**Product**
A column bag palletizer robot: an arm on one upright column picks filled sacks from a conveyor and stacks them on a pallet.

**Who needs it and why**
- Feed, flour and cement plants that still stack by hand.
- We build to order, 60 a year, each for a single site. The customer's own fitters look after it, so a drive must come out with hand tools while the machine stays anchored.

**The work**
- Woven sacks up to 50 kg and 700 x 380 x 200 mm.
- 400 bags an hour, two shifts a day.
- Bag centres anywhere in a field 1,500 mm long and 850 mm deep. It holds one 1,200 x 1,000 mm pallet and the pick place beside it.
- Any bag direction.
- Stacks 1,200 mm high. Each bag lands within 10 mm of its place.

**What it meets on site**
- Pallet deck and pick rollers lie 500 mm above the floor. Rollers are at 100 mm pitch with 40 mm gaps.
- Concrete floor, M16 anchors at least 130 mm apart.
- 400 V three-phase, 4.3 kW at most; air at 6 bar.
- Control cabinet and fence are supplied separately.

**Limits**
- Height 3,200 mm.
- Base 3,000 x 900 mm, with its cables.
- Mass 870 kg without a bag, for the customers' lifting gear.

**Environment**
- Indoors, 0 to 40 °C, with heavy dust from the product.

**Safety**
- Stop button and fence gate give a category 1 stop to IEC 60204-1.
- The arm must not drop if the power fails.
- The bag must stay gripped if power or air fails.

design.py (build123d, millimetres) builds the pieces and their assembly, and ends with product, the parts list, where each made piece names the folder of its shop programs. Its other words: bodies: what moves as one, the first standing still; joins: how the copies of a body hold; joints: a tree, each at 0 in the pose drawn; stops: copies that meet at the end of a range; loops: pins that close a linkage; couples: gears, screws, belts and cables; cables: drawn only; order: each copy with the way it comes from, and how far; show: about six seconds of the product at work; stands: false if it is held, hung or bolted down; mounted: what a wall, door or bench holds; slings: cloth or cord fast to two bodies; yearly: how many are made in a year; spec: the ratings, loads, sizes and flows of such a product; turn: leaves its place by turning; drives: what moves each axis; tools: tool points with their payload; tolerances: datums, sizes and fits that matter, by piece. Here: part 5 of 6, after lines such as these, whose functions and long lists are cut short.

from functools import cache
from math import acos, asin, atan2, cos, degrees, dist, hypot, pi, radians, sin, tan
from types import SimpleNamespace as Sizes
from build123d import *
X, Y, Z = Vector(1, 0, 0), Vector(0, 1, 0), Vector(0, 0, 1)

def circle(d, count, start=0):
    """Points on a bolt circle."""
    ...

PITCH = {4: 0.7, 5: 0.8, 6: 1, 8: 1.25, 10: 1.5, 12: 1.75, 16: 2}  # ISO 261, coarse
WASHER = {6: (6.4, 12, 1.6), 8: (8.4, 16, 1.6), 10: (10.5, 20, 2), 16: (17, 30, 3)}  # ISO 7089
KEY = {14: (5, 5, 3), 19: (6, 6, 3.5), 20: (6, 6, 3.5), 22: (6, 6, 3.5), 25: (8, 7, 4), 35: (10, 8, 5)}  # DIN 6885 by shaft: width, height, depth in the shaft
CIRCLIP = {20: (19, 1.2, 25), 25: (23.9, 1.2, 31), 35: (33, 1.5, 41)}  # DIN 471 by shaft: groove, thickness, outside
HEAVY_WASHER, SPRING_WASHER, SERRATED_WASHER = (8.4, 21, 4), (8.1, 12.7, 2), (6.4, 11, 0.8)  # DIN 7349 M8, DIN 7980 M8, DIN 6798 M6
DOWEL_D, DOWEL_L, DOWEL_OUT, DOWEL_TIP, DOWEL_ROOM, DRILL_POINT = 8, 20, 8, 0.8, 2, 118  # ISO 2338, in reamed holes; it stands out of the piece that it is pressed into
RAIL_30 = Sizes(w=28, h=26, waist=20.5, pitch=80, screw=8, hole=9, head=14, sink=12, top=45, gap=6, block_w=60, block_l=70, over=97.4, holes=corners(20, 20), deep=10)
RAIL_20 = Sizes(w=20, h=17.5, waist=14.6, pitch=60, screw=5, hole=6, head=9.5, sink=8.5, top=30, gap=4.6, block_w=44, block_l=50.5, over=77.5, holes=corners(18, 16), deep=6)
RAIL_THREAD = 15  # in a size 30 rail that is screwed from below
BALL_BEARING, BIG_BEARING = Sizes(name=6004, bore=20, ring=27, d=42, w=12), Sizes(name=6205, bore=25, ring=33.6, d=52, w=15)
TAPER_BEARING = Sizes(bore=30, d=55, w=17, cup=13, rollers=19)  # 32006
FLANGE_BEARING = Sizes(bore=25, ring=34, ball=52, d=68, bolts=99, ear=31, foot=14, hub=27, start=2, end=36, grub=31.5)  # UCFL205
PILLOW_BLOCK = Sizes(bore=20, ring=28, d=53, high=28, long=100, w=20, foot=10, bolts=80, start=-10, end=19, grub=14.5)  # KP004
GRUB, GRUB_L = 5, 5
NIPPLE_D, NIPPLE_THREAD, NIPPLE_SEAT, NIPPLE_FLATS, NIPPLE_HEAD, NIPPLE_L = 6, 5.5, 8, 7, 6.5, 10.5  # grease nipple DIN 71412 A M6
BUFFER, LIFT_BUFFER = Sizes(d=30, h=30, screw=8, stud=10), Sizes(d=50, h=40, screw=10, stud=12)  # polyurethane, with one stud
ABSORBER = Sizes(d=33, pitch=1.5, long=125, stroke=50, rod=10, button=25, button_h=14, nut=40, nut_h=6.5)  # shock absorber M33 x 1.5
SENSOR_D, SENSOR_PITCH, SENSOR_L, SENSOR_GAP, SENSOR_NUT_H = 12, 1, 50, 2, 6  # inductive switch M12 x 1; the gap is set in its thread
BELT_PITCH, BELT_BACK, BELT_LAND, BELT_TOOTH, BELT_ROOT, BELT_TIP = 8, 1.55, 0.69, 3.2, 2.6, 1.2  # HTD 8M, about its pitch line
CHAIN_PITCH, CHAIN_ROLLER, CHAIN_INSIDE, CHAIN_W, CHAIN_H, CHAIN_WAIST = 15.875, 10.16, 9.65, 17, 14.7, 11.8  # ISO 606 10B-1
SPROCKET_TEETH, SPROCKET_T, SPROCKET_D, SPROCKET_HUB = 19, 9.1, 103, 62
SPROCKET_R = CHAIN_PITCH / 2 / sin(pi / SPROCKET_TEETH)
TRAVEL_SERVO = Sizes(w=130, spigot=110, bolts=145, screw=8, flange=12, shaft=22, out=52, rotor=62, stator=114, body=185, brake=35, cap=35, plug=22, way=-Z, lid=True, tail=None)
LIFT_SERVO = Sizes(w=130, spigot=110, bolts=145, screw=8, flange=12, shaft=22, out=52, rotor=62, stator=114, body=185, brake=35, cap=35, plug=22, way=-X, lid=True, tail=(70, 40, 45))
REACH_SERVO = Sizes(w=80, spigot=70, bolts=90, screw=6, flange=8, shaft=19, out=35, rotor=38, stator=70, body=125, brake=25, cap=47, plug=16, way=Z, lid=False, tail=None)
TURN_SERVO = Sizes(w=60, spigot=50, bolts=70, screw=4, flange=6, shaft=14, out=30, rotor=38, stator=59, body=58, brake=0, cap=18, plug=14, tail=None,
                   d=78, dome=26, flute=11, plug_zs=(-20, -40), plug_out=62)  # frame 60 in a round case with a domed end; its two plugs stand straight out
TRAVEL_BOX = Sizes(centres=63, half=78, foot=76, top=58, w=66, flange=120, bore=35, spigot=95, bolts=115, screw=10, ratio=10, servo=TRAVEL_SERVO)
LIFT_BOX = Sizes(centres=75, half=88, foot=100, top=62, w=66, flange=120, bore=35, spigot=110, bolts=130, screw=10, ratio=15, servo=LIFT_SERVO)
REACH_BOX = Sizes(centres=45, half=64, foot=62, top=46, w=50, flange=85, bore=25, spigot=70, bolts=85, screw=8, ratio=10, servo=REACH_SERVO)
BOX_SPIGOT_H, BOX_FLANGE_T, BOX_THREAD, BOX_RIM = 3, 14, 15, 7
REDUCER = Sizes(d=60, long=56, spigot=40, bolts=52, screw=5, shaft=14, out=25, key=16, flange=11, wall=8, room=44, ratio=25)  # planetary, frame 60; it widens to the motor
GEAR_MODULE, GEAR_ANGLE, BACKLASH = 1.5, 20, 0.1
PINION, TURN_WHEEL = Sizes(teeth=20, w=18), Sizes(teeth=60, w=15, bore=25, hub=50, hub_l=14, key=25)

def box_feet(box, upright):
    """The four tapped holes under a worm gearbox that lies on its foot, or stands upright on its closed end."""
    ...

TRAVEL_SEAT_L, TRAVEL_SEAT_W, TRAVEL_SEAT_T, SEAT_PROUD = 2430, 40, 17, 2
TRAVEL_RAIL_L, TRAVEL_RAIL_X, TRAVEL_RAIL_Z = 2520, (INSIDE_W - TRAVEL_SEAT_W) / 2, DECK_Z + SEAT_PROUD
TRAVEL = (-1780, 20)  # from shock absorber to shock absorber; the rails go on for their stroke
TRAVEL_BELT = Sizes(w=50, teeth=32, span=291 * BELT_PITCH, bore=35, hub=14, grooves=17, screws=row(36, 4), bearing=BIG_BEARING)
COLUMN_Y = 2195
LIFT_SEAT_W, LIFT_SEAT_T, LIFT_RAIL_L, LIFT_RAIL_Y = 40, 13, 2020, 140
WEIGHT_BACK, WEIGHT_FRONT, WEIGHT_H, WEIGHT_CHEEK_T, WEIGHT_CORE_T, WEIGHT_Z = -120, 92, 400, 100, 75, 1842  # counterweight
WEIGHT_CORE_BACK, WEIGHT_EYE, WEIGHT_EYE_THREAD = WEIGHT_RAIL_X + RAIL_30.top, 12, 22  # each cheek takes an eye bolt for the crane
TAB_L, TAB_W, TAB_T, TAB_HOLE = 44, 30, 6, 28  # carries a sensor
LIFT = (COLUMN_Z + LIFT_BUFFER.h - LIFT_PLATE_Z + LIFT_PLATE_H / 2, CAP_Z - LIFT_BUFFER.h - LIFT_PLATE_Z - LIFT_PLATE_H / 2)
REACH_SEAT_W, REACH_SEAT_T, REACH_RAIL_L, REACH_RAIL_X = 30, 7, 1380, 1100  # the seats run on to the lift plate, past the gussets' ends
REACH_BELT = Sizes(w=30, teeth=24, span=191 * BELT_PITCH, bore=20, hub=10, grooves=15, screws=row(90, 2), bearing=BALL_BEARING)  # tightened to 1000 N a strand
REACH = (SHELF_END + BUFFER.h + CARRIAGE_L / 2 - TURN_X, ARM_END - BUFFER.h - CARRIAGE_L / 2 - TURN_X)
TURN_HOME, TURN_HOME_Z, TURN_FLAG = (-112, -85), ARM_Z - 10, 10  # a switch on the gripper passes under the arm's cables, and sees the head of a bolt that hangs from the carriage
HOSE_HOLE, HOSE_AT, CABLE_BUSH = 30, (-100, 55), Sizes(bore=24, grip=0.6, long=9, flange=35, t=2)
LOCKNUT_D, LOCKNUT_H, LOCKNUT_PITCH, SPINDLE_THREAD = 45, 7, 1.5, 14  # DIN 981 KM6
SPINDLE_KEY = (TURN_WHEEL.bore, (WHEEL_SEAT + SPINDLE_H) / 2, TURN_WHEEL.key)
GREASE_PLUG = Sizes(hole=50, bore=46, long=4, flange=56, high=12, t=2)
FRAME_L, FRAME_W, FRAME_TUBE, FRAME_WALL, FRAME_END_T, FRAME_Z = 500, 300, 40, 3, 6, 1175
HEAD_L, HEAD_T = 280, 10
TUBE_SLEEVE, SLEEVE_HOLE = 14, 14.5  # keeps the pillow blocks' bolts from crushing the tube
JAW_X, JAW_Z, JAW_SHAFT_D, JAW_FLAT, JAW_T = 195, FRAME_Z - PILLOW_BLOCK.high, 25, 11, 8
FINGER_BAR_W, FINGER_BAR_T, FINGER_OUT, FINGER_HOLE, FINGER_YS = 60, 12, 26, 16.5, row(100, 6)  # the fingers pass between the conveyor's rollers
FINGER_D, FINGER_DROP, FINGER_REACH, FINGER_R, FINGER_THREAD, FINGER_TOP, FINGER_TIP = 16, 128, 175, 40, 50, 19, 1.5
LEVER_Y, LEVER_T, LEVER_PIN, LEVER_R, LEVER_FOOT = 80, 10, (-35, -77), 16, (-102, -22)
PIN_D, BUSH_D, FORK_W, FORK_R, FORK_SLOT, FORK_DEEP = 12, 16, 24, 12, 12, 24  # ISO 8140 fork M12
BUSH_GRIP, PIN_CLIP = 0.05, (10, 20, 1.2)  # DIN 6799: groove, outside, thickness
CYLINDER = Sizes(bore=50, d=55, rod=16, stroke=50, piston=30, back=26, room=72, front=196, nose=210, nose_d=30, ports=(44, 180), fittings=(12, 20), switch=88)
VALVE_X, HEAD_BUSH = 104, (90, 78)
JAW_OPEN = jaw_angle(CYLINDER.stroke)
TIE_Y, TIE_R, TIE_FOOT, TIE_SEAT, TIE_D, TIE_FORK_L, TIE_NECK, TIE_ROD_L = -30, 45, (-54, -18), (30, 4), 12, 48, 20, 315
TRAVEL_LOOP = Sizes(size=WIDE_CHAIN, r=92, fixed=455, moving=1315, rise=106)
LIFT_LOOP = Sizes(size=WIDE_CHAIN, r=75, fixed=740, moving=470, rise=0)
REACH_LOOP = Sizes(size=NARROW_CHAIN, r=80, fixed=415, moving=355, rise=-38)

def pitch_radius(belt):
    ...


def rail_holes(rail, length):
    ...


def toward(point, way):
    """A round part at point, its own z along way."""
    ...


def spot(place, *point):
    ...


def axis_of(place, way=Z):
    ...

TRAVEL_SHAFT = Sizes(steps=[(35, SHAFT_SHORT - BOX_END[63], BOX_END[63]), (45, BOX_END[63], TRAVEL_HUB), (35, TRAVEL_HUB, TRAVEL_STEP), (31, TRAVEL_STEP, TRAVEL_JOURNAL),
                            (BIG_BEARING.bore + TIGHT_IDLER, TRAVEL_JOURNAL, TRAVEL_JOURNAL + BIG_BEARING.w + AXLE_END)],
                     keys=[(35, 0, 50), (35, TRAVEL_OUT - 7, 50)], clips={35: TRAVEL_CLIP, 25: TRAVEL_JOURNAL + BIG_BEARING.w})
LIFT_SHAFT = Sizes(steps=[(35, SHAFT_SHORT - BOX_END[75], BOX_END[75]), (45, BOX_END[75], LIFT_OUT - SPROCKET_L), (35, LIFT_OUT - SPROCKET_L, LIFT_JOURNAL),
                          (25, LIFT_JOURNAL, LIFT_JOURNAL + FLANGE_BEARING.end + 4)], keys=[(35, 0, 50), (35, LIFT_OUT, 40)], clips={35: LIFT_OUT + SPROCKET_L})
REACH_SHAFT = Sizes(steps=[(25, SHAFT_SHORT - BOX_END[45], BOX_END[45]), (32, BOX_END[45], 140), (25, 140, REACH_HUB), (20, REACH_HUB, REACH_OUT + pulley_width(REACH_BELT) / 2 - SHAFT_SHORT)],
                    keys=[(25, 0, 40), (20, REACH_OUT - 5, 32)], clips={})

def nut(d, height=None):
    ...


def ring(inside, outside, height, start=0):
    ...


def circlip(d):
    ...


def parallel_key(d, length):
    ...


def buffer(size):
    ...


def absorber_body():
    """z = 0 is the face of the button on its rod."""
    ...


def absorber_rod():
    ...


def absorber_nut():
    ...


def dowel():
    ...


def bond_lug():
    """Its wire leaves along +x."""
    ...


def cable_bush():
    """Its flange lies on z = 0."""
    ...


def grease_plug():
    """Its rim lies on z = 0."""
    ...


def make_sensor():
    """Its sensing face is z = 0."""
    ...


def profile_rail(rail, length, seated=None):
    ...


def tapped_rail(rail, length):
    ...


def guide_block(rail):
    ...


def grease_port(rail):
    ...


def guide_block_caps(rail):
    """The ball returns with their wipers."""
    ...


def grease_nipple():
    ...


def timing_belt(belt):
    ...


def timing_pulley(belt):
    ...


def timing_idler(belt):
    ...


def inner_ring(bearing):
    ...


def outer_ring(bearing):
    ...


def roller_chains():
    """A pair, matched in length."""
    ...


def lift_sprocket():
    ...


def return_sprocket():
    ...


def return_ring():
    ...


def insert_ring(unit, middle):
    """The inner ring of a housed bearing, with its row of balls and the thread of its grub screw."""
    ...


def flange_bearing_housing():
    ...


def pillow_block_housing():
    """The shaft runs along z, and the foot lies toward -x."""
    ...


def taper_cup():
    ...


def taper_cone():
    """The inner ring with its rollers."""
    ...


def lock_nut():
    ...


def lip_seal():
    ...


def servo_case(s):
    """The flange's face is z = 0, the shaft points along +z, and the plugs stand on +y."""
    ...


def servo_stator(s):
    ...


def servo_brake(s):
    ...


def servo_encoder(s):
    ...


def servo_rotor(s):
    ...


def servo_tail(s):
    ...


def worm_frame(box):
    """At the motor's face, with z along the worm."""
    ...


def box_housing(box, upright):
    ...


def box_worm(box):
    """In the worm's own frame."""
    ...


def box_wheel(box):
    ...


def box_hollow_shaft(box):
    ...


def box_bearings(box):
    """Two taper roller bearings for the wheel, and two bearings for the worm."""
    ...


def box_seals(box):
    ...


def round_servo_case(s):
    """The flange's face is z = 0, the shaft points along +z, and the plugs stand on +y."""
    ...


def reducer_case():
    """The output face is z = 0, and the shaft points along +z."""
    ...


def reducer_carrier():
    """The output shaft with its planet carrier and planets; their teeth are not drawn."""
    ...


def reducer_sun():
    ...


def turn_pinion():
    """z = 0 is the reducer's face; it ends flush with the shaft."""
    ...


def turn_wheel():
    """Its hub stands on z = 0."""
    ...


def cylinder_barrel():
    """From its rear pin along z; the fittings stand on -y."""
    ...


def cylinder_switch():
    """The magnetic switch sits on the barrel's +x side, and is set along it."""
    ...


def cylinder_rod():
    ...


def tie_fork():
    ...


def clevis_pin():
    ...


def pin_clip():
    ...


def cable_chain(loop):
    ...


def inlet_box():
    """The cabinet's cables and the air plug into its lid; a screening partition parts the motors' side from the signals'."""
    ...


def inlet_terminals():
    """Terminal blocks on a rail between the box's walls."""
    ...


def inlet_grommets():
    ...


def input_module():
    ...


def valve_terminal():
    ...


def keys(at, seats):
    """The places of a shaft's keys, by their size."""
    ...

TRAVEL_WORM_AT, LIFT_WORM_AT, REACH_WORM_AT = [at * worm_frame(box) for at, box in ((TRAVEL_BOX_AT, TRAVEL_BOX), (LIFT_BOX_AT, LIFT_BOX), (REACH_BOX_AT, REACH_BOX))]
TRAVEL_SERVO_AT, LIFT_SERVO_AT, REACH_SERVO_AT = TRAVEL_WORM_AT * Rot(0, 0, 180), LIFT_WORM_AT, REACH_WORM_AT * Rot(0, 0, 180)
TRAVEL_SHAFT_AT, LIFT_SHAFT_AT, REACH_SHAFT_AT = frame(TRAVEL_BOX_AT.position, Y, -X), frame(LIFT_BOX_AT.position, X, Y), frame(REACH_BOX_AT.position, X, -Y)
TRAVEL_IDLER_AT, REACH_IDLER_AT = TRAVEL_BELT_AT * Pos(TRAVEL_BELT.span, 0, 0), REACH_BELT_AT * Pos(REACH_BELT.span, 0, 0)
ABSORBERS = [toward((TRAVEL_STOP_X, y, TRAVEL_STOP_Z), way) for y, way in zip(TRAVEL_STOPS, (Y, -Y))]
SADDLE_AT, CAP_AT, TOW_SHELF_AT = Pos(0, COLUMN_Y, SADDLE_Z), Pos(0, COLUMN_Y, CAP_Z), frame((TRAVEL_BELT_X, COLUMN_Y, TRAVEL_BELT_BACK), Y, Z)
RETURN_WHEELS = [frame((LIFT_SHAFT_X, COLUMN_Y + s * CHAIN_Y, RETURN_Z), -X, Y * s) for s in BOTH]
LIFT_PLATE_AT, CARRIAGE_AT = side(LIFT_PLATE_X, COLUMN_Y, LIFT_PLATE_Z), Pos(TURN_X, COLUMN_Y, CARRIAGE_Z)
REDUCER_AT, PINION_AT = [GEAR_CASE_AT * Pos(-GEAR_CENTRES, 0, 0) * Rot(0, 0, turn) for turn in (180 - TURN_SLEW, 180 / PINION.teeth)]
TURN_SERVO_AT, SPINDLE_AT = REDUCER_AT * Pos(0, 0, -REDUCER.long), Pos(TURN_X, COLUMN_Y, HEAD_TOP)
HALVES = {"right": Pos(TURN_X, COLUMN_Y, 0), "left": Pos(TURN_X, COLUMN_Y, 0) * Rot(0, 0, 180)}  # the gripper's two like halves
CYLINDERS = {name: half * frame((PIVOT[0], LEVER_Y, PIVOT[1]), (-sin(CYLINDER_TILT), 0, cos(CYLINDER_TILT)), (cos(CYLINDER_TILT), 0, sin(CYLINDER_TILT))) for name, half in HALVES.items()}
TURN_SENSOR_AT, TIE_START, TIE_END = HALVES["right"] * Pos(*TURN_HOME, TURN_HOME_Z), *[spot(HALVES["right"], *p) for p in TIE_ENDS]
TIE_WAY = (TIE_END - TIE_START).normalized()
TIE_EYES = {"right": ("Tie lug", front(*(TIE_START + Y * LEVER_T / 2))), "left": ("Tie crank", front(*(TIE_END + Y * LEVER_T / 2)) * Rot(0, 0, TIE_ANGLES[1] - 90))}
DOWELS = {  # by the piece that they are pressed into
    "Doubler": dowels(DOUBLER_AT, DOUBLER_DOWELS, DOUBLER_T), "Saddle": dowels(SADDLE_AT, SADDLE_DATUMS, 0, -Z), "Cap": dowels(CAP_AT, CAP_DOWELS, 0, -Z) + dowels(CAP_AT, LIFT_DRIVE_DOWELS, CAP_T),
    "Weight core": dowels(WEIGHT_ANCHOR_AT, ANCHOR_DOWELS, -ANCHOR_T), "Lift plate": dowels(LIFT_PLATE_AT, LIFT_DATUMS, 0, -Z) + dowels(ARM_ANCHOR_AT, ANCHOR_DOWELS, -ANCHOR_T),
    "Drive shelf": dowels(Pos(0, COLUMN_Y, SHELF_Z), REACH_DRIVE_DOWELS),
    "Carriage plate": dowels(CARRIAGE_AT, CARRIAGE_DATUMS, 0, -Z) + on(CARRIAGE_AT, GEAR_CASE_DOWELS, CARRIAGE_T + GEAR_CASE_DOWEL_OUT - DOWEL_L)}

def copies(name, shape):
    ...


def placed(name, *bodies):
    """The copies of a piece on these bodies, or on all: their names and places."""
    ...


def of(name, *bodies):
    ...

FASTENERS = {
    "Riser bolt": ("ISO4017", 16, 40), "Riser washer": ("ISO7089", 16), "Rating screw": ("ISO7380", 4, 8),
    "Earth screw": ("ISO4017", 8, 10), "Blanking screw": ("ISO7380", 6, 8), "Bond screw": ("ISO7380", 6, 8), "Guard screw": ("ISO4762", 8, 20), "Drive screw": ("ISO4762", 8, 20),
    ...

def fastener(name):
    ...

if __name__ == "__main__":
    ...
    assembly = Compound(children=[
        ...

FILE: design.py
        *copies("Lift gearbox worm", box_worm(LIFT_BOX)),  # Lift gearbox worm
        *copies("Lift gearbox wheel", box_wheel(LIFT_BOX)),  # Lift gearbox wheel
        *copies("Lift gearbox hollow shaft", box_hollow_shaft(LIFT_BOX)),  # Lift gearbox hollow shaft
        *copies("Reach gearbox housing", box_housing(REACH_BOX, True)),  # Reach gearbox housing
        *copies("Reach gearbox bearings", box_bearings(REACH_BOX)),  # Reach gearbox bearings
        *copies("Reach gearbox seals", box_seals(REACH_BOX)),  # Reach gearbox seals
        *copies("Reach gearbox worm", box_worm(REACH_BOX)),  # Reach gearbox worm
        *copies("Reach gearbox wheel", box_wheel(REACH_BOX)),  # Reach gearbox wheel
        *copies("Reach gearbox hollow shaft", box_hollow_shaft(REACH_BOX)),  # Reach gearbox hollow shaft
        *copies("Travel servo case", servo_case(TRAVEL_SERVO)),  # Travel servo case
        *copies("Travel servo stator", servo_stator(TRAVEL_SERVO)),  # Travel servo stator
        *copies("Travel servo rotor", servo_rotor(TRAVEL_SERVO)),  # Travel servo rotor
        *copies("Travel servo encoder", servo_encoder(TRAVEL_SERVO)),  # Travel servo encoder
        *copies("Travel servo brake", servo_brake(TRAVEL_SERVO)),  # Travel servo brake
        *copies("Lift servo case", servo_case(LIFT_SERVO)),  # Lift servo case
        *copies("Lift servo stator", servo_stator(LIFT_SERVO)),  # Lift servo stator
        *copies("Lift servo rotor", servo_rotor(LIFT_SERVO)),  # Lift servo rotor
        *copies("Lift servo encoder", servo_encoder(LIFT_SERVO)),  # Lift servo encoder
        *copies("Lift servo brake", servo_brake(LIFT_SERVO)),  # Lift servo brake
        *copies("Lift servo plug", servo_tail(LIFT_SERVO)),  # Lift servo plug
        *copies("Reach servo case", servo_case(REACH_SERVO)),  # Reach servo case
        *copies("Reach servo stator", servo_stator(REACH_SERVO)),  # Reach servo stator
        *copies("Reach servo rotor", servo_rotor(REACH_SERVO)),  # Reach servo rotor
        *copies("Reach servo encoder", servo_encoder(REACH_SERVO)),  # Reach servo encoder
        *copies("Reach servo brake", servo_brake(REACH_SERVO)),  # Reach servo brake
        *copies("Turn servo case", round_servo_case(TURN_SERVO)),  # Turn servo case
        *copies("Turn servo stator", servo_stator(TURN_SERVO)),  # Turn servo stator
        *copies("Turn servo rotor", servo_rotor(TURN_SERVO)),  # Turn servo rotor
        *copies("Turn servo encoder", servo_encoder(TURN_SERVO)),  # Turn servo encoder
        *copies("Turn reducer case", reducer_case()),  # Turn reducer case
        *copies("Turn reducer carrier", reducer_carrier()),  # Turn reducer carrier
        *copies("Turn reducer sun", reducer_sun()),  # Turn reducer sun
        *copies("Turn pinion", turn_pinion()),  # Turn pinion
        *copies("Turn wheel", turn_wheel()),  # Turn wheel
        *copies("Grease plug", grease_plug()),  # Grease plug
        *copies("Travel rail", profile_rail(RAIL_30, TRAVEL_RAIL_L, TRAVEL_SEAT_L)),  # Travel rail
        *copies("Lift rail", profile_rail(RAIL_30, LIFT_RAIL_L)),  # Lift rail
        *copies("Reach rail", profile_rail(RAIL_20, REACH_RAIL_L)),  # Reach rail
        *copies("Weight rail", tapped_rail(RAIL_30, LIFT_RAIL_L)),  # Weight rail
        *copies("Guide block 30", guide_block(RAIL_30)),  # Guide block 30
        *copies("Guide block 30 caps", guide_block_caps(RAIL_30)),  # Guide block 30 caps
        *copies("Grease nipple", grease_nipple()),  # Grease nipple
        *copies("Guide block 20", guide_block(RAIL_20)),  # Guide block 20
        *copies("Guide block 20 caps", guide_block_caps(RAIL_20)),  # Guide block 20 caps
        *copies("Travel belt", timing_belt(TRAVEL_BELT)),  # Travel belt
        *copies("Travel pulley", timing_pulley(TRAVEL_BELT)),  # Travel pulley
        *copies("Travel idler", timing_idler(TRAVEL_BELT)),  # Travel idler
        *copies("Reach belt", timing_belt(REACH_BELT)),  # Reach belt
        *copies("Reach pulley", timing_pulley(REACH_BELT)),  # Reach pulley
        *copies("Reach idler", timing_idler(REACH_BELT)),  # Reach idler
        *copies("Lift chains", roller_chains()),  # Lift chains
        *copies("Lift sprocket", lift_sprocket()),  # Lift sprocket
        *copies("Return sprocket", return_sprocket()),  # Return sprocket
        *copies("Return sprocket ring", return_ring()),  # Return sprocket ring
        *copies("Travel bearing inner ring", inner_ring(BIG_BEARING)),  # Travel bearing inner ring
        *copies("Travel bearing outer ring", outer_ring(BIG_BEARING)),  # Travel bearing outer ring
        *copies("Outboard bearing inner ring", inner_ring(BIG_BEARING)),  # Outboard bearing inner ring
        *copies("Outboard bearing outer ring", outer_ring(BIG_BEARING)),  # Outboard bearing outer ring
        *copies("Reach bearing inner ring", inner_ring(BALL_BEARING)),  # Reach bearing inner ring
        *copies("Reach bearing outer ring", outer_ring(BALL_BEARING)),  # Reach bearing outer ring
        *copies("Cable bush", cable_bush()),  # Cable bush
        *copies("Tube sleeve", ring(WASHER[8][0], TUBE_SLEEVE, FRAME_TUBE - FRAME_WALL)),  # Tube sleeve
        *copies("Flange bearing", flange_bearing_housing()),  # Flange bearing
        *copies("Flange bearing ring", insert_ring(FLANGE_BEARING, FLANGE_BEARING.foot + 2)),  # Flange bearing ring
        *copies("Pillow block", pillow_block_housing()),  # Pillow block
        *copies("Pillow block ring", insert_ring(PILLOW_BLOCK, 0)),  # Pillow block ring
        *copies("Taper bearing cup", taper_cup()),  # Taper bearing cup
        *copies("Taper bearing cone", taper_cone()),  # Taper bearing cone
        *copies("Spindle locknut", lock_nut()),  # Spindle locknut
        *copies("Spindle seal", lip_seal()),  # Spindle seal
        *copies("Cylinder barrel", cylinder_barrel()),  # Cylinder barrel
        *copies("Cylinder switch", cylinder_switch()),  # Cylinder switch
        *copies("Cylinder rod", cylinder_rod()),  # Cylinder rod
        *copies("Tie fork", tie_fork()),  # Tie fork
        *copies("Clevis pin", clevis_pin()),  # Clevis pin
        *copies("Pin clip", pin_clip()),  # Pin clip
        *copies("Pivot bush", ring(PIN_D, BUSH_D + BUSH_GRIP, LEVER_T)),  # Pivot bush
        *copies("Travel cable chain", cable_chain(TRAVEL_LOOP)),  # Travel cable chain
        *copies("Lift cable chain", cable_chain(LIFT_LOOP)),  # Lift cable chain
        *copies("Reach cable chain", cable_chain(REACH_LOOP)),  # Reach cable chain
        *copies("Connector box", inlet_box()),  # Connector box
        *copies("Connector box terminals", inlet_terminals()),  # Connector box terminals
        *copies("Connector box grommets", inlet_grommets()),  # Connector box grommets
        *copies("Slide washer", ring(*HEAVY_WASHER)),  # Slide washer
        *copies("Spring washer", ring(*SPRING_WASHER)),  # Spring washer
        *copies("Bond washer", ring(*SERRATED_WASHER)),  # Bond washer
        *copies("Input module", input_module()),  # Input module
        *copies("Valve terminal", valve_terminal()),  # Valve terminal
        *copies("Proximity switch", make_sensor()),  # Proximity switch
        *copies("Bag sensor", make_sensor()),  # Bag sensor
        *copies("Buffer", buffer(BUFFER)),  # Buffer
        *copies("Lift buffer", buffer(LIFT_BUFFER)),  # Lift buffer
        *copies("Shock absorber", absorber_body()),  # Shock absorber
        *copies("Shock absorber rod", absorber_rod()),  # Shock absorber rod
        *copies("Absorber nut", absorber_nut()),  # Absorber nut
        *copies("Dowel", dowel()),  # Dowel
        *copies("Bond lug", bond_lug()),  # Bond lug
        *copies("Key 10x50", parallel_key(35, 50)),  # Key 10x50
        *copies("Key 10x40", parallel_key(35, 40)),  # Key 10x40
        *copies("Key 8x40", parallel_key(25, 40)),  # Key 8x40
        *copies("Key 8x25", parallel_key(25, 25)),  # Key 8x25
        *copies("Key 6x32", parallel_key(20, 32)),  # Key 6x32
        *copies("Circlip 20", circlip(20)),  # Circlip 20
        *copies("Circlip 25", circlip(25)),  # Circlip 25
        *copies("Circlip 35", circlip(35)),  # Circlip 35
        *copies("Sensor nut", nut(SENSOR_D, SENSOR_NUT_H)),  # Sensor nut
        *copies("Riser bolt", fastener("Riser bolt")),  # Riser bolt
        *copies("Riser washer", fastener("Riser washer")),  # Riser washer
        *copies("Rating screw", fastener("Rating screw")),  # Rating screw
        *copies("Earth screw", fastener("Earth screw")),  # Earth screw
        *copies("Washer M8", fastener("Washer M8")),  # Washer M8
        *copies("Blanking screw", fastener("Blanking screw")),  # Blanking screw
        *copies("Rail screw M8", fastener("Rail screw M8")),  # Rail screw M8
        *copies("Rail screw M5", fastener("Rail screw M5")),  # Rail screw M5
        *copies("Motor screw M8", fastener("Motor screw M8")),  # Motor screw M8
        *copies("Motor screw M6", fastener("Motor screw M6")),  # Motor screw M6
        *copies("Motor screw M4", fastener("Motor screw M4")),  # Motor screw M4
        *copies("Gearbox screw M10", fastener("Gearbox screw M10")),  # Gearbox screw M10
        *copies("Gearbox screw M8", fastener("Gearbox screw M8")),  # Gearbox screw M8
        *copies("Guard screw", fastener("Guard screw")),  # Guard screw
        *copies("Slide screw", fastener("Slide screw")),  # Slide screw
        *copies("Jack screw", fastener("Jack screw")),  # Jack screw
        *copies("Tray screw", fastener("Tray screw")),  # Tray screw
        *copies("Long chain screw", fastener("Long chain screw")),  # Long chain screw
        *copies("Chain screw", fastener("Chain screw")),  # Chain screw
        *copies("Bracket screw", fastener("Bracket screw")),  # Bracket screw
        *copies("End screw", fastener("End screw")),  # End screw
        *copies("Saddle screw", fastener("Saddle screw")),  # Saddle screw
        *copies("Tow screw", fastener("Tow screw")),  # Tow screw
        *copies("Travel clamp screw", fastener("Travel clamp screw")),  # Travel clamp screw
        *copies("Cap bolt", fastener("Cap bolt")),  # Cap bolt
        *copies("Stand screw", fastener("Stand screw")),  # Stand screw
        *copies("Bearing bolt", fastener("Bearing bolt")),  # Bearing bolt
        *copies("Washer M6", fastener("Washer M6")),  # Washer M6
        *copies("Return screw", fastener("Return screw")),  # Return screw
        *copies("Duct screw", fastener("Duct screw")),  # Duct screw
        *copies("Module screw", fastener("Module screw")),  # Module screw
        *copies("Grub screw", fastener("Grub screw")),  # Grub screw
        *copies("Weight rod", fastener("Weight rod")),  # Weight rod
        *copies("Weight nut", fastener("Weight nut")),  # Weight nut
        *copies("Anchor screw", fastener("Anchor screw")),  # Anchor screw
        *copies("Doubler screw", fastener("Doubler screw")),  # Doubler screw
        *copies("Lift plate screw", fastener("Lift plate screw")),  # Lift plate screw
        *copies("Tension screw", fastener("Tension screw")),  # Tension screw
        *copies("Arm anchor screw", fastener("Arm anchor screw")),  # Arm anchor screw
        *copies("Window screw", fastener("Window screw")),  # Window screw
        *copies("Carriage screw", fastener("Carriage screw")),  # Carriage screw
        *copies("Reach clamp screw", fastener("Reach clamp screw")),  # Reach clamp screw
        *copies("Reducer screw", fastener("Reducer screw")),  # Reducer screw
        *copies("Flange screw", fastener("Flange screw")),  # Flange screw
        *copies("Pillow bolt", fastener("Pillow bolt")),  # Pillow bolt
        *copies("Pillow nut", fastener("Pillow nut")),  # Pillow nut
        *copies("Valve screw", fastener("Valve screw")),  # Valve screw
        *copies("Finger nut", fastener("Finger nut")),  # Finger nut
        *copies("Drive screw", fastener("Drive screw")),  # Drive screw
        *copies("Wall tray screw", fastener("Wall tray screw")),  # Wall tray screw
        *copies("Bond screw", fastener("Bond screw")),  # Bond screw
        *copies("Weight screw", fastener("Weight screw")),  # Weight screw
        *copies("Weight rail screw", fastener("Weight rail screw")),  # Weight rail screw
        *copies("Keeper screw", fastener("Keeper screw")),  # Keeper screw
        *copies("Home flag", fastener("Home flag")),  # Home flag
        *copies("Flag nut", fastener("Flag nut")),  # Flag nut
        *copies("Tie rod", fastener("Tie rod")),  # Tie rod
        *copies("Tie nut", fastener("Tie nut")),  # Tie nut
        *copies("Axle washer", fastener("Axle washer")),  # Axle washer
        *copies("Axle nut", fastener("Axle nut")),  # Axle nut
        *copies("Idler washer", fastener("Idler washer")),  # Idler washer
        *copies("Idler bolt", fastener("Idler bolt")),  # Idler bolt
        *copies("Gear case screw", fastener("Gear case screw")),  # Gear case screw
        *copies("Shoe screw", fastener("Shoe screw")),  # Shoe screw
    ])

# ================================================================ the product
ORANGE, CREAM, BROWN, SILVER = "#f47a1f paint", "#e6e2d3 paint", "#33261e paint", "#c9ccd0 paint"
STEEL = "mild steel S235"
MADE = [
    (STEEL, BROWN, "Riser", "Riser cap", "Nut plate", "Floor pad"),
    (STEEL, ORANGE, "Sole", "Foot", "End plate", "Lifting hook", "Side wall", "Drive wall", "Beam floor", "Deck", "Diaphragm", "Doubler", "Travel seat", "Jack lug", "Buffer lug", "Trough bracket",
     "Saddle", "Tow plate", "Tow shelf", "Column near wall", "Column far wall", "Column back wall", "Column front wall", "Lift seat", "Cap lug", "Cap", "Sensor tab", "Return plate", "Return web",
     "Lift plate", "Near gusset", "Far gusset", "Arm tube", "Arm tip plate", "Drive shelf", "Reach seat", "Idler bracket", "Tray post", "Absorber block", "Striker", "Buffer bar"),
    ("steel DC01", ORANGE, "Wall tray", "Window cover", "Trough", "Far trough", "Arm tray"),
    ("steel DC01", "#4a4d50 paint", "Sprocket hood"),
    (STEEL, "#4a4d50 paint", "Lift stand", "Carriage plate", "Reach tow bracket", "Weight core", "Weight cheek"),
    (STEEL, "zinc steel", "Idler slide", "Reach stand", "Travel tow bracket", "Lift tow bracket", "Chain keeper", "Tapped keeper"),
    ("structural steel S355", "zinc steel", "Travel axle"),
    ("steel C45", "blackened steel", "Travel shaft", "Lift shaft", "Reach shaft", "Reach axle", "Return axle", "Travel spacer", "Reach spacer", "Spindle", "Spindle housing"),
    ("alloy steel 42CrMo4", "blackened steel", "Chain anchor"),
    ("steel C45", "zinc steel", "End washer"),
    (STEEL, CREAM, "Head plate", "Frame tube", "Frame end", "Cylinder lug", "Jaw plate", "Jaw lever", "Finger bar", "Tie lug", "Tie crank"),
    ("structural steel S355", CREAM, "Jaw shaft"),
    ("aluminium 6061-T6", "aluminium", "Travel clamp"),
    ("aluminium 6061-T6", ORANGE, "Clamp pad", "Idler cap"),
    ("steel DC01", "white paint", "Chain shoe"),
    ("aluminium 5052-H32", "aluminium", "Rating plate", "Cable duct"),
    ("stainless steel 304", "stainless steel", "Finger"),
    ("aluminium 6061-T6", "black paint", "Pulley guard", "Reach clamp", "Gear case"),
    (STEEL, ORANGE, "Arm rib")]


def bought(name, material, finish, grams, *threads, **more):
    return {"bought": name, "material": material, "finish": finish, "grams": grams, **({"threads": list(threads)} if threads else {}), **more}


def thread(place, d, depth, male=False, pitch=None):
    return {"male": male, "d": d, "pitch": pitch or PITCH[d], "from": list(place.position), "to": list(spot(place, 0, 0, -depth))}


def servo_pieces(axis, name, s, grams):
    shares = {"case": ("aluminium", "black paint", 0.3 + 0.08 * (not s.brake)), "stator": ("copper and electrical steel", "copper", 0.32 - 0.02 * bool(s.brake)), "rotor": ("steel and magnets", "steel", 0.28),
              "encoder": ("FR4", "green plastic", 0.02 - 0.01 * bool(s.tail)), **({"brake": ("steel", "blackened steel", 0.1)} if s.brake else {}), **({"plug": ("aluminium", "aluminium", 0.01)} if s.tail else {})}
    return {f"{axis} servo {part}": bought(name, material, finish, round(share * grams)) for part, (material, finish, share) in shares.items()}


def box_pieces(axis, box, upright, *grams):
    name = f"worm gearbox {box.centres} centres, {box.ratio}:1, hollow shaft {box.bore}, filled for life"
    tapped = [thread(worm_frame(box) * toward((x, y, 0), -Z), box.servo.screw, BOX_FLANGE_T) for x, y in circle(box.servo.bolts, 4, 45)]
    tapped += [thread(toward((x, y, way.Z * box.w), way), box.screw, BOX_THREAD) for way in (Z, -Z) for x, y in circle(box.bolts, 4, 45)]
    tapped += [thread(toward(p, X if upright else -Y), box.screw, BOX_THREAD) for p in box_feet(box, upright)]
    parts = {"housing": ("aluminium", SILVER), "bearings": ("bearing steel", "ground steel"), "seals": ("rubber NBR", "black rubber"),
             "worm": ("hardened steel", "ground steel"), "wheel": ("bronze", "bronze"), "hollow shaft": ("steel", "steel")}
    return {f"{axis} gearbox {part}": bought(name, *parts[part], mass, *tapped * (part == "housing")) for part, mass in zip(parts, grams)}


def block_pieces(size, rail, grams):
    name = f"guide block {size} for profile rail, preloaded, with wipers"
    return {f"Guide block {size}": bought(name, "bearing steel", "dark grey steel", grams, *[thread(Pos(x, y, rail.top), rail.screw, rail.deep) for x, y in rail.holes]),
            f"Guide block {size} caps": bought(name, "acetal (POM)", "#b5321e plastic" if size == 30 else "black plastic", grams // 15, thread(grease_port(rail), NIPPLE_D, NIPPLE_SEAT))}


def grub_thread(unit):
    return thread(toward((unit.ring / 2, 0, unit.grub), X), GRUB, (unit.ring - unit.bore) / 2)


PLANETARY = f"planetary reducer {REDUCER.ratio}:1, frame {REDUCER.d}, 40 N m"
AIR_CYLINDER = f"round air cylinder {CYLINDER.bore} x {CYLINDER.stroke} with forks, flow controls, pilot-operated check valve and magnetic switch, 1057 N pull at 6 bar"
CONNECTOR_BOX = "connector box IP65 with four motor sockets 400 V 15 A, four encoder sockets, 8-pole bus socket 24 V 2 A, air port, 60 terminal blocks with screen clamps, partition, earth stud and cable grommets"
SHOCK_ABSORBER = f"hydraulic safety shock absorber M{ABSORBER.d} x {ABSORBER.pitch}, stroke {ABSORBER.stroke}, 620 J a stroke"
RETURN_SPROCKET, UCFL, KP, TAPER = "idler sprocket 10B-1, 19 teeth, with ball bearing, bore 20", "flange bearing unit UCFL205", "pillow block bearing KP004", "taper roller bearing 32006, 30 x 55 x 17"
PIECES = {
    **{name: {"folder": name.lower().replace(" ", "_"), "material": material, "finish": finish} for material, finish, *names in MADE for name in names},
    **{name: {"bought": f"{standard} M" + "x".join(map(str, size))} for name, (standard, *size) in FASTENERS.items()},
    **servo_pieces("Travel", "AC servo motor 400 V 1.5 kW, 3000 rpm, 4.8 N m, frame 130, multi-turn absolute encoder 17 bit, spring brake 24 V 12 N m, axial plugs", TRAVEL_SERVO, 9300),
    **servo_pieces("Lift", "AC servo motor 400 V 1.5 kW, 3000 rpm, 4.8 N m, frame 130, multi-turn absolute encoder 17 bit, spring brake 24 V 12 N m", LIFT_SERVO, 9300),
    **servo_pieces("Reach", "AC servo motor 400 V 0.75 kW, 3000 rpm, 2.4 N m, frame 80, multi-turn absolute encoder 17 bit, spring brake 24 V 2.5 N m", REACH_SERVO, 3600),
    **servo_pieces("Turn", "AC servo motor 400 V 0.4 kW, 3000 rpm, 5000 at most, 1.27 N m, frame 60, round case, high inertia 0.6 kg cm2, multi-turn absolute encoder 17 bit", TURN_SERVO, 1400),
    **box_pieces("Travel", TRAVEL_BOX, False, 7100, 700, 60, 720, 1150, 1300), **box_pieces("Lift", LIFT_BOX, False, 9400, 700, 60, 900, 1950, 1300), **box_pieces("Reach", REACH_BOX, True, 3050, 600, 50, 360, 350, 780),
    "Turn reducer case": bought(PLANETARY, "steel", "grey paint", 1000, *[thread(Pos(x, y), REDUCER.screw, 10) for x, y in circle(REDUCER.bolts, 4, 45)],
                                *[thread(toward((x, y, -REDUCER.long), -Z), TURN_SERVO.screw, REDUCER.flange) for x, y in circle(TURN_SERVO.bolts, 4, 45)]),
    "Turn reducer carrier": bought(PLANETARY, "hardened steel", "steel", 140), "Turn reducer sun": bought(PLANETARY, "hardened steel", "steel", 120),
    "Turn pinion": bought(f"spur gear module {GEAR_MODULE}, {PINION.teeth} teeth, bore {REDUCER.shaft}, keyway 5, hardened and ground teeth", "hardened steel", "ground steel", 75),
    "Turn wheel": bought(f"spur gear module {GEAR_MODULE}, {TURN_WHEEL.teeth} teeth, bore {TURN_WHEEL.bore}, keyway 8, hardened and ground teeth", "hardened steel", "ground steel", 840),
    "Grease plug": bought(f"domed push-in blanking plug for a {GREASE_PLUG.hole} hole", "rubber NBR", "black rubber", 14),
    "Travel rail": bought(f"profile rail 30, {TRAVEL_RAIL_L} long", "bearing steel", "dark grey steel", round(4.47 * TRAVEL_RAIL_L)),
    "Lift rail": bought(f"profile rail 30, {LIFT_RAIL_L} long", "bearing steel", "ground steel", round(4.47 * LIFT_RAIL_L)),
    "Reach rail": bought(f"profile rail 20, {REACH_RAIL_L} long", "bearing steel", "dark grey steel", round(2.21 * REACH_RAIL_L)),
    "Weight rail": bought(f"profile rail 30, tapped from below, {LIFT_RAIL_L} long", "bearing steel", "ground steel", round(4.6 * LIFT_RAIL_L),
                          *[thread(toward((x, y, 0), -Z), RAIL_30.screw, RAIL_THREAD) for x, y in rail_holes(RAIL_30, LIFT_RAIL_L)]),
    **block_pieces(30, RAIL_30, 825), **block_pieces(20, RAIL_20, 280),
    "Grease nipple": bought("cone-head grease nipple M6 for guide blocks", "zinc steel", "zinc steel", 3, thread(Pos(), NIPPLE_D, NIPPLE_THREAD, True)),
    "Travel belt": bought("timing belt HTD 8M, 50 wide, polyurethane with steel cords", "rubber", "black rubber", 1680, flexible=True),
    "Reach belt": bought("timing belt HTD 8M, 30 wide, polyurethane with steel cords", "rubber", "black rubber", 660, flexible=True),
    "Travel pulley": bought("timing pulley HTD 8M, 32 teeth, 50 belt, bore 35, keyway 10", "steel", "steel", 1900),
    "Travel idler": bought("idler pulley HTD 8M, 32 teeth, 50 belt, for two 6205", "aluminium", "aluminium", 560),
    "Reach pulley": bought("timing pulley HTD 8M, 24 teeth, 30 belt, bore 20, keyway 6", "aluminium", "aluminium", 270),
    "Reach idler": bought("idler pulley HTD 8M, 24 teeth, 30 belt, for two 6004", "aluminium", "aluminium", 140),
    "Lift chains": bought("roller chain 10B-1, 278 pitches, 22.2 kN, matched pair", "steel", "blackened steel", 8200),
    "Lift sprocket": bought("sprocket 10B-1, 19 teeth, bore 35, keyway 10, hardened teeth", "steel C45", "steel", 690),
    "Return sprocket": bought(RETURN_SPROCKET, "steel C45", "steel", 440), "Return sprocket ring": bought(RETURN_SPROCKET, "bearing steel", "ground steel", 60),
    **{f"{axis} bearing {part} ring": {"bought": f"BEARING {belt.bearing.name}"} for axis, belt in (("Travel", TRAVEL_BELT), ("Outboard", TRAVEL_BELT), ("Reach", REACH_BELT)) for part in ("inner", "outer")},
    "Flange bearing": bought(UCFL, "cast iron", "grey paint", 535), "Flange bearing ring": bought(UCFL, "bearing steel", "ground steel", 110, grub_thread(FLANGE_BEARING)),
    "Pillow block": bought(KP, "zinc", "black paint", 170), "Pillow block ring": bought(KP, "bearing steel", "ground steel", 65, grub_thread(PILLOW_BLOCK)),
    "Taper bearing cup": bought(TAPER, "bearing steel 100Cr6", "ground steel", 56), "Taper bearing cone": bought(TAPER, "bearing steel 100Cr6", "ground steel", 114),
    "Spindle locknut": bought("self-locking shaft nut KM6, M30 x 1.5", "steel", "steel", 43, thread(Pos(0, 0, LOCKNUT_H), TAPER_BEARING.bore, LOCKNUT_H, pitch=LOCKNUT_PITCH)),
    "Spindle seal": bought("rotary shaft seal 40 x 62 x 7, type A, nbr", "rubber NBR", "black rubber", 27),
    "Cylinder barrel": bought(AIR_CYLINDER, "aluminium", "anodised aluminium", 800), "Cylinder rod": bought(AIR_CYLINDER, "chromed steel C45", "chrome", 480),
    "Cylinder switch": bought(AIR_CYLINDER, "PA6-GF30", "black plastic", 2),
    "Tie fork": bought(f"fork head ISO 8140 M{TIE_D}", "steel", "zinc steel", 110, thread(Pos(0, 0, TIE_FORK_L), TIE_D, TIE_FORK_L - FORK_DEEP)),
    "Clevis pin": bought(f"clevis pin {PIN_D} x {FORK_W + 5} with groove, hardened", "steel", "zinc steel", 31), "Pin clip": {"bought": f"DIN6799 {PIN_CLIP[0]}"},
    "Pivot bush": bought(f"sintered bronze bush {PIN_D} x {BUSH_D} x {LEVER_T}, outside s7", "sintered bronze", "bronze", 6),
    "Cable bush": bought(f"push-in cable grommet for a {HOSE_HOLE} hole in thick plate", "rubber EPDM", "black rubber", 4),
    "Tube sleeve": bought(f"steel spacer sleeve 8.4 x {TUBE_SLEEVE} x {FRAME_TUBE - FRAME_WALL}", "steel", "zinc steel", 28),
    "Travel cable chain": bought("cable drag chain 28 x 50, R75, with end brackets and combs", "PA6-GF30", "black plastic", 650, flexible=True),
    "Lift cable chain": bought("cable drag chain 28 x 50, R75, with end brackets and combs", "PA6-GF30", "black plastic", 490, flexible=True),
    "Reach cable chain": bought("cable drag chain 18 x 34, R60, with end brackets and combs", "PA6-GF30", "black plastic", 230, flexible=True),
    "Connector box": bought(CONNECTOR_BOX, "aluminium", "grey paint", 2900), "Connector box terminals": bought(CONNECTOR_BOX, "brass and PA6", "grey plastic", 1000),
    "Connector box grommets": bought(CONNECTOR_BOX, "rubber EPDM", "black rubber", 15),
    "Slide washer": bought("heavy washer DIN 7349 M8, 21 x 4", "steel", "zinc steel", 9), "Spring washer": bought("spring lock washer M8, DIN 7980, square section, 8.1 x 12.7 x 2", "spring steel", "zinc steel", 1),
    "Bond lug": bought("crimp cable lug DIN 46234, 6 mm2, for M6", "copper", "tin", 3), "Bond washer": bought("serrated lock washer DIN 6798 A M6", "spring steel", "zinc steel", 0.4),
    "Dowel": {"bought": f"ISO2338 {DOWEL_D}x{DOWEL_L}"},
    "Input module": bought("fieldbus input module 24 V, three M12 inputs, with plugs", "PBT-GF30", "black plastic", 180),
    "Valve terminal": bought("valve terminal 24 V 2 W on the bus, two 5/2 solenoid valves with two coils, non-return valve and pressure switch in the supply, four sensor inputs", "aluminium", "dark grey paint", 520),
    "Proximity switch": bought("inductive proximity switch M12 x 1, 24 V PNP, 4 mm", "brass", "nickel", 30, thread(Pos(), SENSOR_D, SENSOR_L, True, SENSOR_PITCH)),
    "Bag sensor": bought("diffuse photoelectric sensor M12 x 1, 24 V PNP, 300 mm", "brass", "nickel", 30, thread(Pos(), SENSOR_D, SENSOR_L, True, SENSOR_PITCH)),
    "Sensor nut": {"bought": "ISO4035 M12x1"},
    **{name: bought(f"polyurethane buffer {b.d} x {b.h} with M{b.screw} stud", "rubber", "black rubber", grams, thread(Pos(), b.screw, b.stud, True)) for name, b, grams in (("Buffer", BUFFER, 35), ("Lift buffer", LIFT_BUFFER, 95))},
    "Shock absorber": bought(SHOCK_ABSORBER, "steel", "blackened steel", 560, thread(Pos(0, 0, -ABSORBER.button_h - ABSORBER.stroke), ABSORBER.d, ABSORBER.long, True, ABSORBER.pitch)),
    "Shock absorber rod": bought(SHOCK_ABSORBER, "hardened steel", "chrome", 110),
    "Absorber nut": bought(f"slotted lock nut M{ABSORBER.d} x {ABSORBER.pitch}", "steel", "blackened steel", 18, thread(Pos(0, 0, ABSORBER.nut_h), ABSORBER.d, ABSORBER.nut_h, pitch=ABSORBER.pitch)),
    **{f"Key {KEY[d][0]}x{length}": bought(f"parallel key DIN6885 A {KEY[d][0]} x {KEY[d][1]} x {length}", "steel C45", "bright steel", round(0.0075 * KEY[d][0] * KEY[d][1] * length))
       for d, _, length in [*TRAVEL_SHAFT.keys, *LIFT_SHAFT.keys, *REACH_SHAFT.keys, SPINDLE_KEY]},
    **{f"Circlip {d}": bought(f"retaining ring DIN 471 for a {d} shaft, {t} thick", "spring steel", "blackened spring steel", d // 10) for d, (_, t, _) in CIRCLIP.items()}}
PIECES["Sensor tab"]["threads"] = [thread(Pos(0, TAB_HOLE, TAB_T), SENSOR_D, TAB_T, pitch=SENSOR_PITCH)]
PIECES["Head plate"]["threads"] = [thread(Pos(x, y, HEAD_T), SENSOR_D, HEAD_T, pitch=SENSOR_PITCH) for x, y in ((-VALVE_X, 0), TURN_HOME)]
PIECES["Finger"]["threads"] = [thread(Pos(), FINGER_D, FINGER_THREAD, True)]


def join(kind, first, *others):
    return [[a, b, kind] for a in first for names in others for b in names]


def pairs(kind, first, second):
    return [[a, b, kind] for a, b in zip(first, second, strict=True)]


BEAM_WALLS, COLUMN_SIDES, COLUMN_FACES = of("Side wall") + of("Drive wall"), of("Column near wall") + of("Column far wall"), of("Column back wall") + of("Column front wall")
JAWS, GUSSETS = ("right jaw", "left jaw"), of("Near gusset") + of("Far gusset")
PINS = dict(zip(of("Dowel"), [holder for holder, places in DOWELS.items() for _ in places], strict=True))

JOINS = [  # all welds are MAG fillets; their toes are ground at the ribs' tips and at the gussets' ends, where the arm's stress then swings by 40 MPa against the 55 that it bears for ever
    *pairs("weld", of("Riser"), of("Riser cap")), *[j for name in ("Nut plate", "Floor pad") for j in pairs("weld", sorted(2 * of("Riser")), of(name))],
    *join("weld", BEAM_WALLS, of("Beam floor"), of("Diaphragm"), of("End plate")), *pairs("weld", BEAM_WALLS[::-1], of("Travel seat")), *join("weld", of("Deck"), of("Travel seat"), of("End plate")),
    *pairs("weld", of("End plate"), of("Foot")), *pairs("weld", of("Foot"), of("Sole")), *pairs("weld", of("End plate"), of("Lifting hook")), *join("weld", of("Sole"), BEAM_WALLS),
    *join("weld", of("Drive wall"), of("Trough bracket"), of("Jack lug")), *pairs("weld", of("Doubler") + of("Drive wall"), of("Absorber block")),
    *pairs("weld", of("Idler slide"), of("Travel axle")), *pairs("weld", of("Trough") + 2 * of("Far trough"), of("Sensor tab", "base")),
    *join("weld", COLUMN_SIDES, COLUMN_FACES), *join("weld", of("Saddle"), COLUMN_SIDES, COLUMN_FACES), *join("weld", of("Column front wall"), of("Lift seat")),
    *pairs("weld", COLUMN_SIDES * 2, of("Cap lug")), *join("weld", of("Column far wall"), of("Sensor tab", "column")), *join("weld", of("Tow plate"), of("Striker"), of("Tow shelf")),
    *join("weld", of("Return web"), of("Return plate")),
    *join("weld", of("Lift plate"), of("Arm tube"), GUSSETS, of("Drive shelf"), of("Reach seat"), of("Buffer bar")), *pairs("weld", GUSSETS, of("Arm tube")), *join("weld", of("Drive shelf"), GUSSETS, of("Buffer lug", "arm")),
    *join("weld", of("Arm tip plate"), of("Arm tube")), *pairs("weld", of("Arm tube"), of("Reach seat")), *join("weld", of("Idler bracket"), ["Arm tube-1"], of("Arm tip plate")),
    *join("weld", ["Arm tube-2"], of("Tray post"), of("Sensor tab", "arm")), *join("weld", of("Lift plate"), of("Arm rib")), *pairs("weld", of("Arm tube"), of("Arm rib")),
    *join("weld", of("Frame tube"), of("Frame end"), of("Head plate")), *join("weld", of("Head plate"), of("Cylinder lug")),
    *[[of("Jaw plate", jaw)[0], of(name, jaw)[0], "weld"] for jaw in JAWS for name in ("Jaw shaft", "Jaw lever", "Finger bar")],
    ["Jaw plate-1", "Tie lug-1", "weld"], ["Jaw shaft-2", "Tie crank-1", "weld"],
    *pairs("press", of("Cylinder lug") + ["Jaw lever-1", "Tie lug-1", "Jaw lever-2", "Tie crank-1"], of("Pivot bush")),
    *[[f"{holder}-1", pin, "press"] for pin, holder in PINS.items()], ["Travel shaft-1", "Outboard bearing inner ring-1", "press"],
    ["Turn pinion-1", "Turn reducer carrier-1", "glue"],  # retaining compound takes up the key's play, and bears the reversing torque
    *[j for axis in ("Travel", "Reach") for j in join("press", of(f"{axis} idler"), of(f"{axis} bearing outer ring"))],
    *pairs("press", of("Cap") + of("Carriage plate") + of("Head plate"), of("Cable bush")), *join("press", of("Gear case"), of("Grease plug")),
    *join("press", of("Spindle housing"), of("Taper bearing cup"), of("Spindle seal")), *join("press", of("Spindle"), of("Taper bearing cone")),
    *pairs("snap", of("Travel axle") + of("Travel shaft") + 2 * of("Return axle") + of("Travel shaft") + of("Lift shaft") + of("Clevis pin"), of("Circlip 25") + of("Circlip 20") + of("Circlip 35") + of("Pin clip"))]


def joint(name, kind, on_body, moves, at, axis, reach=None):
    return {"name": name, "type": kind, "on": on_body, "moves": moves, "at": list(at), "axis": list(axis), **({"range": list(reach)} if reach else {})}


def spins(body, on_body, at, axis):
    return joint(body, "hinge", on_body, body, at.position, axis)


# Near the column the controller keeps the jaws shut and square to the arm, and keeps the gripper above the beam; such joint limits are not listed
JOINTS = [
    joint("travel", "slide", "base", "column", SADDLE_AT.position, Y, TRAVEL), joint("lift", "slide", "column", "arm", LIFT_PLATE_AT.position, Z, LIFT),
    joint("reach", "slide", "arm", "carriage", CARRIAGE_AT.position, X, REACH), joint("turn", "hinge", "carriage", "gripper", SPINDLE_AT.position, Z, (-180, 180)),
    spins("travel shaft", "base", TRAVEL_SHAFT_AT, X), spins("travel rotor", "base", TRAVEL_WORM_AT, Y), spins("travel idler", "base", TRAVEL_IDLER_AT, X),
    spins("lift shaft", "column", LIFT_SHAFT_AT, Y), spins("lift rotor", "column", LIFT_WORM_AT, X), spins("near return", "column", RETURN_WHEELS[0], Y), spins("far return", "column", RETURN_WHEELS[1], Y),
    joint("counterweight", "slide", "column", "counterweight", (WEIGHT_CORE_BACK, COLUMN_Y, WEIGHT_Z), Z, (-LIFT[1], -LIFT[0])),
    spins("reach shaft", "arm", REACH_SHAFT_AT, Y), spins("reach rotor", "arm", REACH_WORM_AT, Z), spins("reach idler", "arm", REACH_IDLER_AT, Y),
    spins("turn pinion", "carriage", PINION_AT, Z), spins("turn rotor", "carriage", TURN_SERVO_AT, Z),
    *[j for name, half in HALVES.items() for j in (
        joint(f"{name} jaw", "hinge", "gripper", f"{name} jaw", spot(half, JAW_X, 0, JAW_Z), axis_of(half, -Y), (0, JAW_OPEN)),
        joint(f"{name} swivel", "hinge", "gripper", f"{name} barrel", CYLINDERS[name].position, axis_of(half, -Y), (-3, 5)),
        joint(f"{name} stroke", "slide", f"{name} barrel", f"{name} rod", CYLINDERS[name].position, axis_of(CYLINDERS[name]), (0, CYLINDER.stroke)))],
    joint("tie rod", "hinge", "right jaw", "tie rod", TIE_START, -Y, (-JAW_OPEN, 0))]


def belt_ratio(teeth, pitch):
    """Degrees of the driving wheel for each millimetre of the slide."""
    return -360 / (teeth * pitch)


COUPLES = [
    {"follows": "travel shaft", "drive": "travel", "ratio": belt_ratio(TRAVEL_BELT.teeth, BELT_PITCH), "between": ["Travel pulley-1", "Travel clamp-1"], "belt": "Travel belt-1"},
    {"follows": "lift shaft", "drive": "lift", "ratio": belt_ratio(SPROCKET_TEETH, CHAIN_PITCH), "between": ["Lift sprocket-1", of("Chain anchor", "arm")[0]], "belt": "Lift chains-1"},
    {"follows": "reach shaft", "drive": "reach", "ratio": belt_ratio(REACH_BELT.teeth, BELT_PITCH), "between": ["Reach pulley-1", "Reach clamp-1"], "belt": "Reach belt-1"},
    {"follows": "counterweight", "drive": "lift", "ratio": -1, "between": of("Chain anchor"), "belt": "Lift chains-1", "crossed": True},
    *[{"follows": f"{axis.lower()} idler", "drive": f"{axis.lower()} shaft", "ratio": 1, "between": [f"{axis} idler-1", f"{axis} pulley-1"], "belt": f"{axis} belt-1"} for axis in ("Travel", "Reach")],
    *[{"follows": f"{name} return", "drive": "lift shaft", "ratio": 1, "between": [f"Return sprocket-{k}", f"Lift sprocket-{k}"], "belt": "Lift chains-1"} for k, name in ((1, "near"), (2, "far"))],
    *[{"follows": f"{axis.lower()} rotor", "drive": f"{axis.lower()} shaft", "ratio": box.ratio, "between": [f"{axis} gearbox worm-1", f"{axis} gearbox wheel-1"], "unit": True}
      for axis, box in (("Travel", TRAVEL_BOX), ("Lift", LIFT_BOX), ("Reach", REACH_BOX))],
    {"follows": "turn pinion", "drive": "turn", "ratio": -TURN_WHEEL.teeth / PINION.teeth, "between": ["Turn pinion-1", "Turn wheel-1"]},
    {"follows": "turn rotor", "drive": "turn pinion", "ratio": REDUCER.ratio, "between": ["Turn reducer sun-1", "Turn reducer carrier-1"], "unit": True}]


def linear_drive(axis, torque, ratio, efficiency, radius, speed, **more):
    """A servo gives three times its rated torque for a moment."""
    force = round(torque * ratio * efficiency / radius * 1000, -1)
    return {"joint": axis.lower(), "by": [f"{axis} servo stator-1", f"{axis} servo rotor-1"], "rated": force, "peak": 3 * force, "speed": speed, **more}


DRIVES = [
    linear_drive("Travel", 4.77, TRAVEL_BOX.ratio, 0.85, pitch_radius(TRAVEL_BELT), 1100, brake=True),
    linear_drive("Lift", 4.77, LIFT_BOX.ratio, 0.82, SPROCKET_R, 1000, brake=True),
    linear_drive("Reach", 2.39, REACH_BOX.ratio, 0.85, pitch_radius(REACH_BELT), 900, brake=True),
    {"joint": "turn", "by": ["Turn servo stator-1", "Turn servo rotor-1"], "rated": 40, "peak": 64, "speed": 350},  # the driver holds the motor to what the spur gears bear
    *[{"joint": f"{name} jaw", "by": [f"Cylinder barrel-{k}", f"Cylinder rod-{k}"], "rated": 70, "peak": 88, "speed": 120} for k, name in enumerate(HALVES, 1)]]


# ---------------------------------------------------------------- order of assembly
def put(names, way=Z, travel=80):
    return [{"put": names, "from": list(way), "travel": travel}]


def fit(name, *bodies, only=slice(None), travel=70):
    """Screws, nuts and the like, each along its own axis."""
    ways = {}
    for copy, at in list(placed(name, *bodies).items())[only]:
        ways.setdefault(tuple(round(v, 4) + 0.0 for v in axis_of(at)), []).append(copy)
    return [step for way, names in ways.items() for step in put(names, way, travel)]


def each(names, *ways, travel=80):
    return [step for name, way in zip(names, ways, strict=True) for step in put([name], way, travel)]


def group(name, *steps, way=Z, travel=300, path=None):
    """Built aside, then brought in as one."""
    move = {"path": [list(p) for p in path]} if path else {"from": list(way), "travel": travel}
    return [{"group": name, "steps": [step for some in steps for step in some]}, {"put": [f"@{name}"], **move}]


def unit(prefix):
    return [copy for name in PIECES if name.startswith(prefix) for copy in of(name)]


def wound(name):
    return [{"put": [copy], "in_place": "wound"} for copy in of(name)]


FIRST, SECOND = slice(0, 1), slice(1, 2)


def geared_motor(axis, body, box, shaft_at, shaft, servo_at):
    shaft_body, out = f"{axis.lower()} shaft", axis_of(shaft_at)
    keyed = fit(next(iter(keys(shaft_at, shaft.keys))), shaft_body, only=FIRST)
    return [*put(unit(f"{axis} gearbox")), *put(unit(f"{axis} servo"), -axis_of(servo_at), 100), *fit(f"Motor screw M{box.servo.screw}", body),
            *group(f"{shaft_body} with key", put(of(f"{axis} shaft")), keyed, way=out, travel=200), *fit("End washer", shaft_body, only=FIRST), *fit("End screw", shaft_body, only=FIRST)]


def outboard_bearing(axis, body, way):
    shaft_body = f"{axis.lower()} shaft"
    return [*put(of(f"{axis} stand"), way, 150), *put(of("Flange bearing", body) + of("Flange bearing ring", shaft_body), way, 150), *fit("Bearing bolt", body), *fit("Grub screw", shaft_body)]


def idler(axis, way):
    rings = list(zip(of(f"{axis} bearing inner ring"), of(f"{axis} bearing outer ring")))
    along = axis_of(placed(f"{axis} idler")[f"{axis} idler-1"])
    return group(f"{axis.lower()} idler with bearings", put(of(f"{axis} idler")), put(list(rings[0]), -along), put(of(f"{axis} spacer"), along), put(list(rings[1]), along), way=way, travel=100)


def clip(name, *bodies, travel=30):
    """A clip is sprung open over its shaft's end."""
    return [{"put": [copy], "from": list(axis_of(at)), "travel": travel} for copy, at in placed(name, *bodies).items()]


def behind_chains(name, out):
    """In beside the front runs of the lift chains, along behind them, and home against out."""
    return [{"put": of(name)[:1], "path": [list(out), list(Y * 75), list(X * 100)]}]


def pins(holder):
    """The dowels of one piece are pressed in."""
    return [step for pin, at in placed("Dowel").items() if PINS[pin] == holder for step in put([pin], axis_of(at), 25)]


def absorber(k):
    way = axis_of(ABSORBERS[k])
    return [*put([of("Shock absorber")[k], of("Shock absorber rod")[k]], way, 140), *put([of("Absorber nut")[2 * k]], way, 85), *put([of("Absorber nut")[2 * k + 1]], -way, 36)]


def riser_steps(k):
    ends = slice(2 * k, 2 * k + 2)
    return group(f"riser {k + 1}", put([of("Riser")[k]]), each(of("Floor pad")[ends], X, -X, travel=220), each(of("Nut plate")[ends], X, -X, travel=120), put([of("Riser cap")[k]], X), travel=100)


def sensors(body):
    return [*fit("Proximity switch", body), *fit("Sensor nut", body)]


def trough_steps(name, only):
    return group(name.lower(), put(of(name)), put(of("Sensor tab", "base")[only], -Z), fit("Proximity switch", "base", only=only), fit("Sensor nut", "base", only=only), way=-X, travel=120)


def blocks(size, body, way, travel):
    steps = [step for block in zip(of(f"Guide block {size}", body), of(f"Guide block {size} caps", body)) for step in put(list(block), way, travel)]
    return steps + fit("Grease nipple", body, travel=20)


def jaw_steps(name):
    body, half = f"{name} jaw", HALVES[name]
    pillows = of("Pillow block")[:2] if name == "right" else of("Pillow block")[2:]
    return group(body, put(of("Jaw plate", body)), put(of("Jaw shaft", body)), put(of("Jaw lever", body), axis_of(half, -X)), put(of("Finger bar", body), -Z),
                 put(of(TIE_EYES[name][0]), -X if name == "right" else Z), fit("Pivot bush", body, travel=30),
                 [step for finger, lower in zip(of("Finger", body), of("Finger nut", body)) for step in group(f"{finger} with nut", put([finger]), put([lower]), way=-Z)], fit("Finger nut", body, only=slice(len(FINGER_YS), None), travel=25),
                 *[put([block, inner], axis_of(at)) for block, (inner, at) in zip(pillows, placed("Pillow block ring", body).items())], fit("Grub screw", body), way=-Z)


def pinned(*bodies):
    return [*fit("Clevis pin", *bodies, travel=30), *[step for copy, at in placed("Pin clip", *bodies).items() for step in put([copy], axis_of(at, Y), 15)]]


def cylinder_steps(name):
    bodies = f"{name} barrel", f"{name} rod"
    return [*put(of("Cylinder barrel", bodies[0]) + of("Cylinder switch", bodies[0]) + of("Cylinder rod", bodies[1]), -Z, 60), *pinned(*bodies)]


def tie_steps():
    """The left jaw's crank comes up into the tie rod's second fork."""
    return [*group("tie rod", put(of("Tie rod")), each(of("Tie nut"), -TIE_WAY, TIE_WAY), each(of("Tie fork"), -TIE_WAY, TIE_WAY), way=-Z, travel=80), *jaw_steps("left"), *pinned("tie rod")]


ORDER = [
    # the risers are anchored first; the beam is welded, machined and painted, and levelled on them with shims
    *riser_steps(0), *riser_steps(1), *put(of("Rating plate"), -Y), *fit("Rating screw"),
    *group("beam", put(of("Drive wall")), put(of("Trough bracket") + of("Jack lug") + ["Absorber block-2"], -X), put(of("Beam floor"), X), put(of("Side wall"), X), put(of("Diaphragm"), Z, 320),
           each(of("End plate"), -Y, Y), put(of("Travel seat")), put(of("Deck")), each(of("Foot"), -Y, Y), put(of("Sole"), -Z), each(of("Lifting hook"), -Y, Y)),
    *fit("Riser washer"), *fit("Riser bolt"), *fit("Washer M8", "base"), *fit("Earth screw"), *fit("Blanking screw", "base"),
    # the travel drive is built up on its doubler, and goes in from the side
    *group("travel drive", geared_motor("Travel", "base", TRAVEL_BOX, TRAVEL_SHAFT_AT, TRAVEL_SHAFT, TRAVEL_SERVO_AT),
           group("doubler", put(of("Doubler")), put(["Absorber block-1"], -X), pins("Doubler"), absorber(0), way=-X, travel=150), fit("Doubler screw"),
           fit("Key 10x50", "travel shaft", only=SECOND, travel=10), put(of("Travel pulley"), -X, 110), clip("Circlip 35", "travel shaft"), put(unit("Outboard bearing"), -X), clip("Circlip 25", "travel shaft"),
           put(of("Pulley guard"), -X, 130), fit("Guard screw"), way=-X, travel=200), *fit("Drive screw"), *absorber(1),
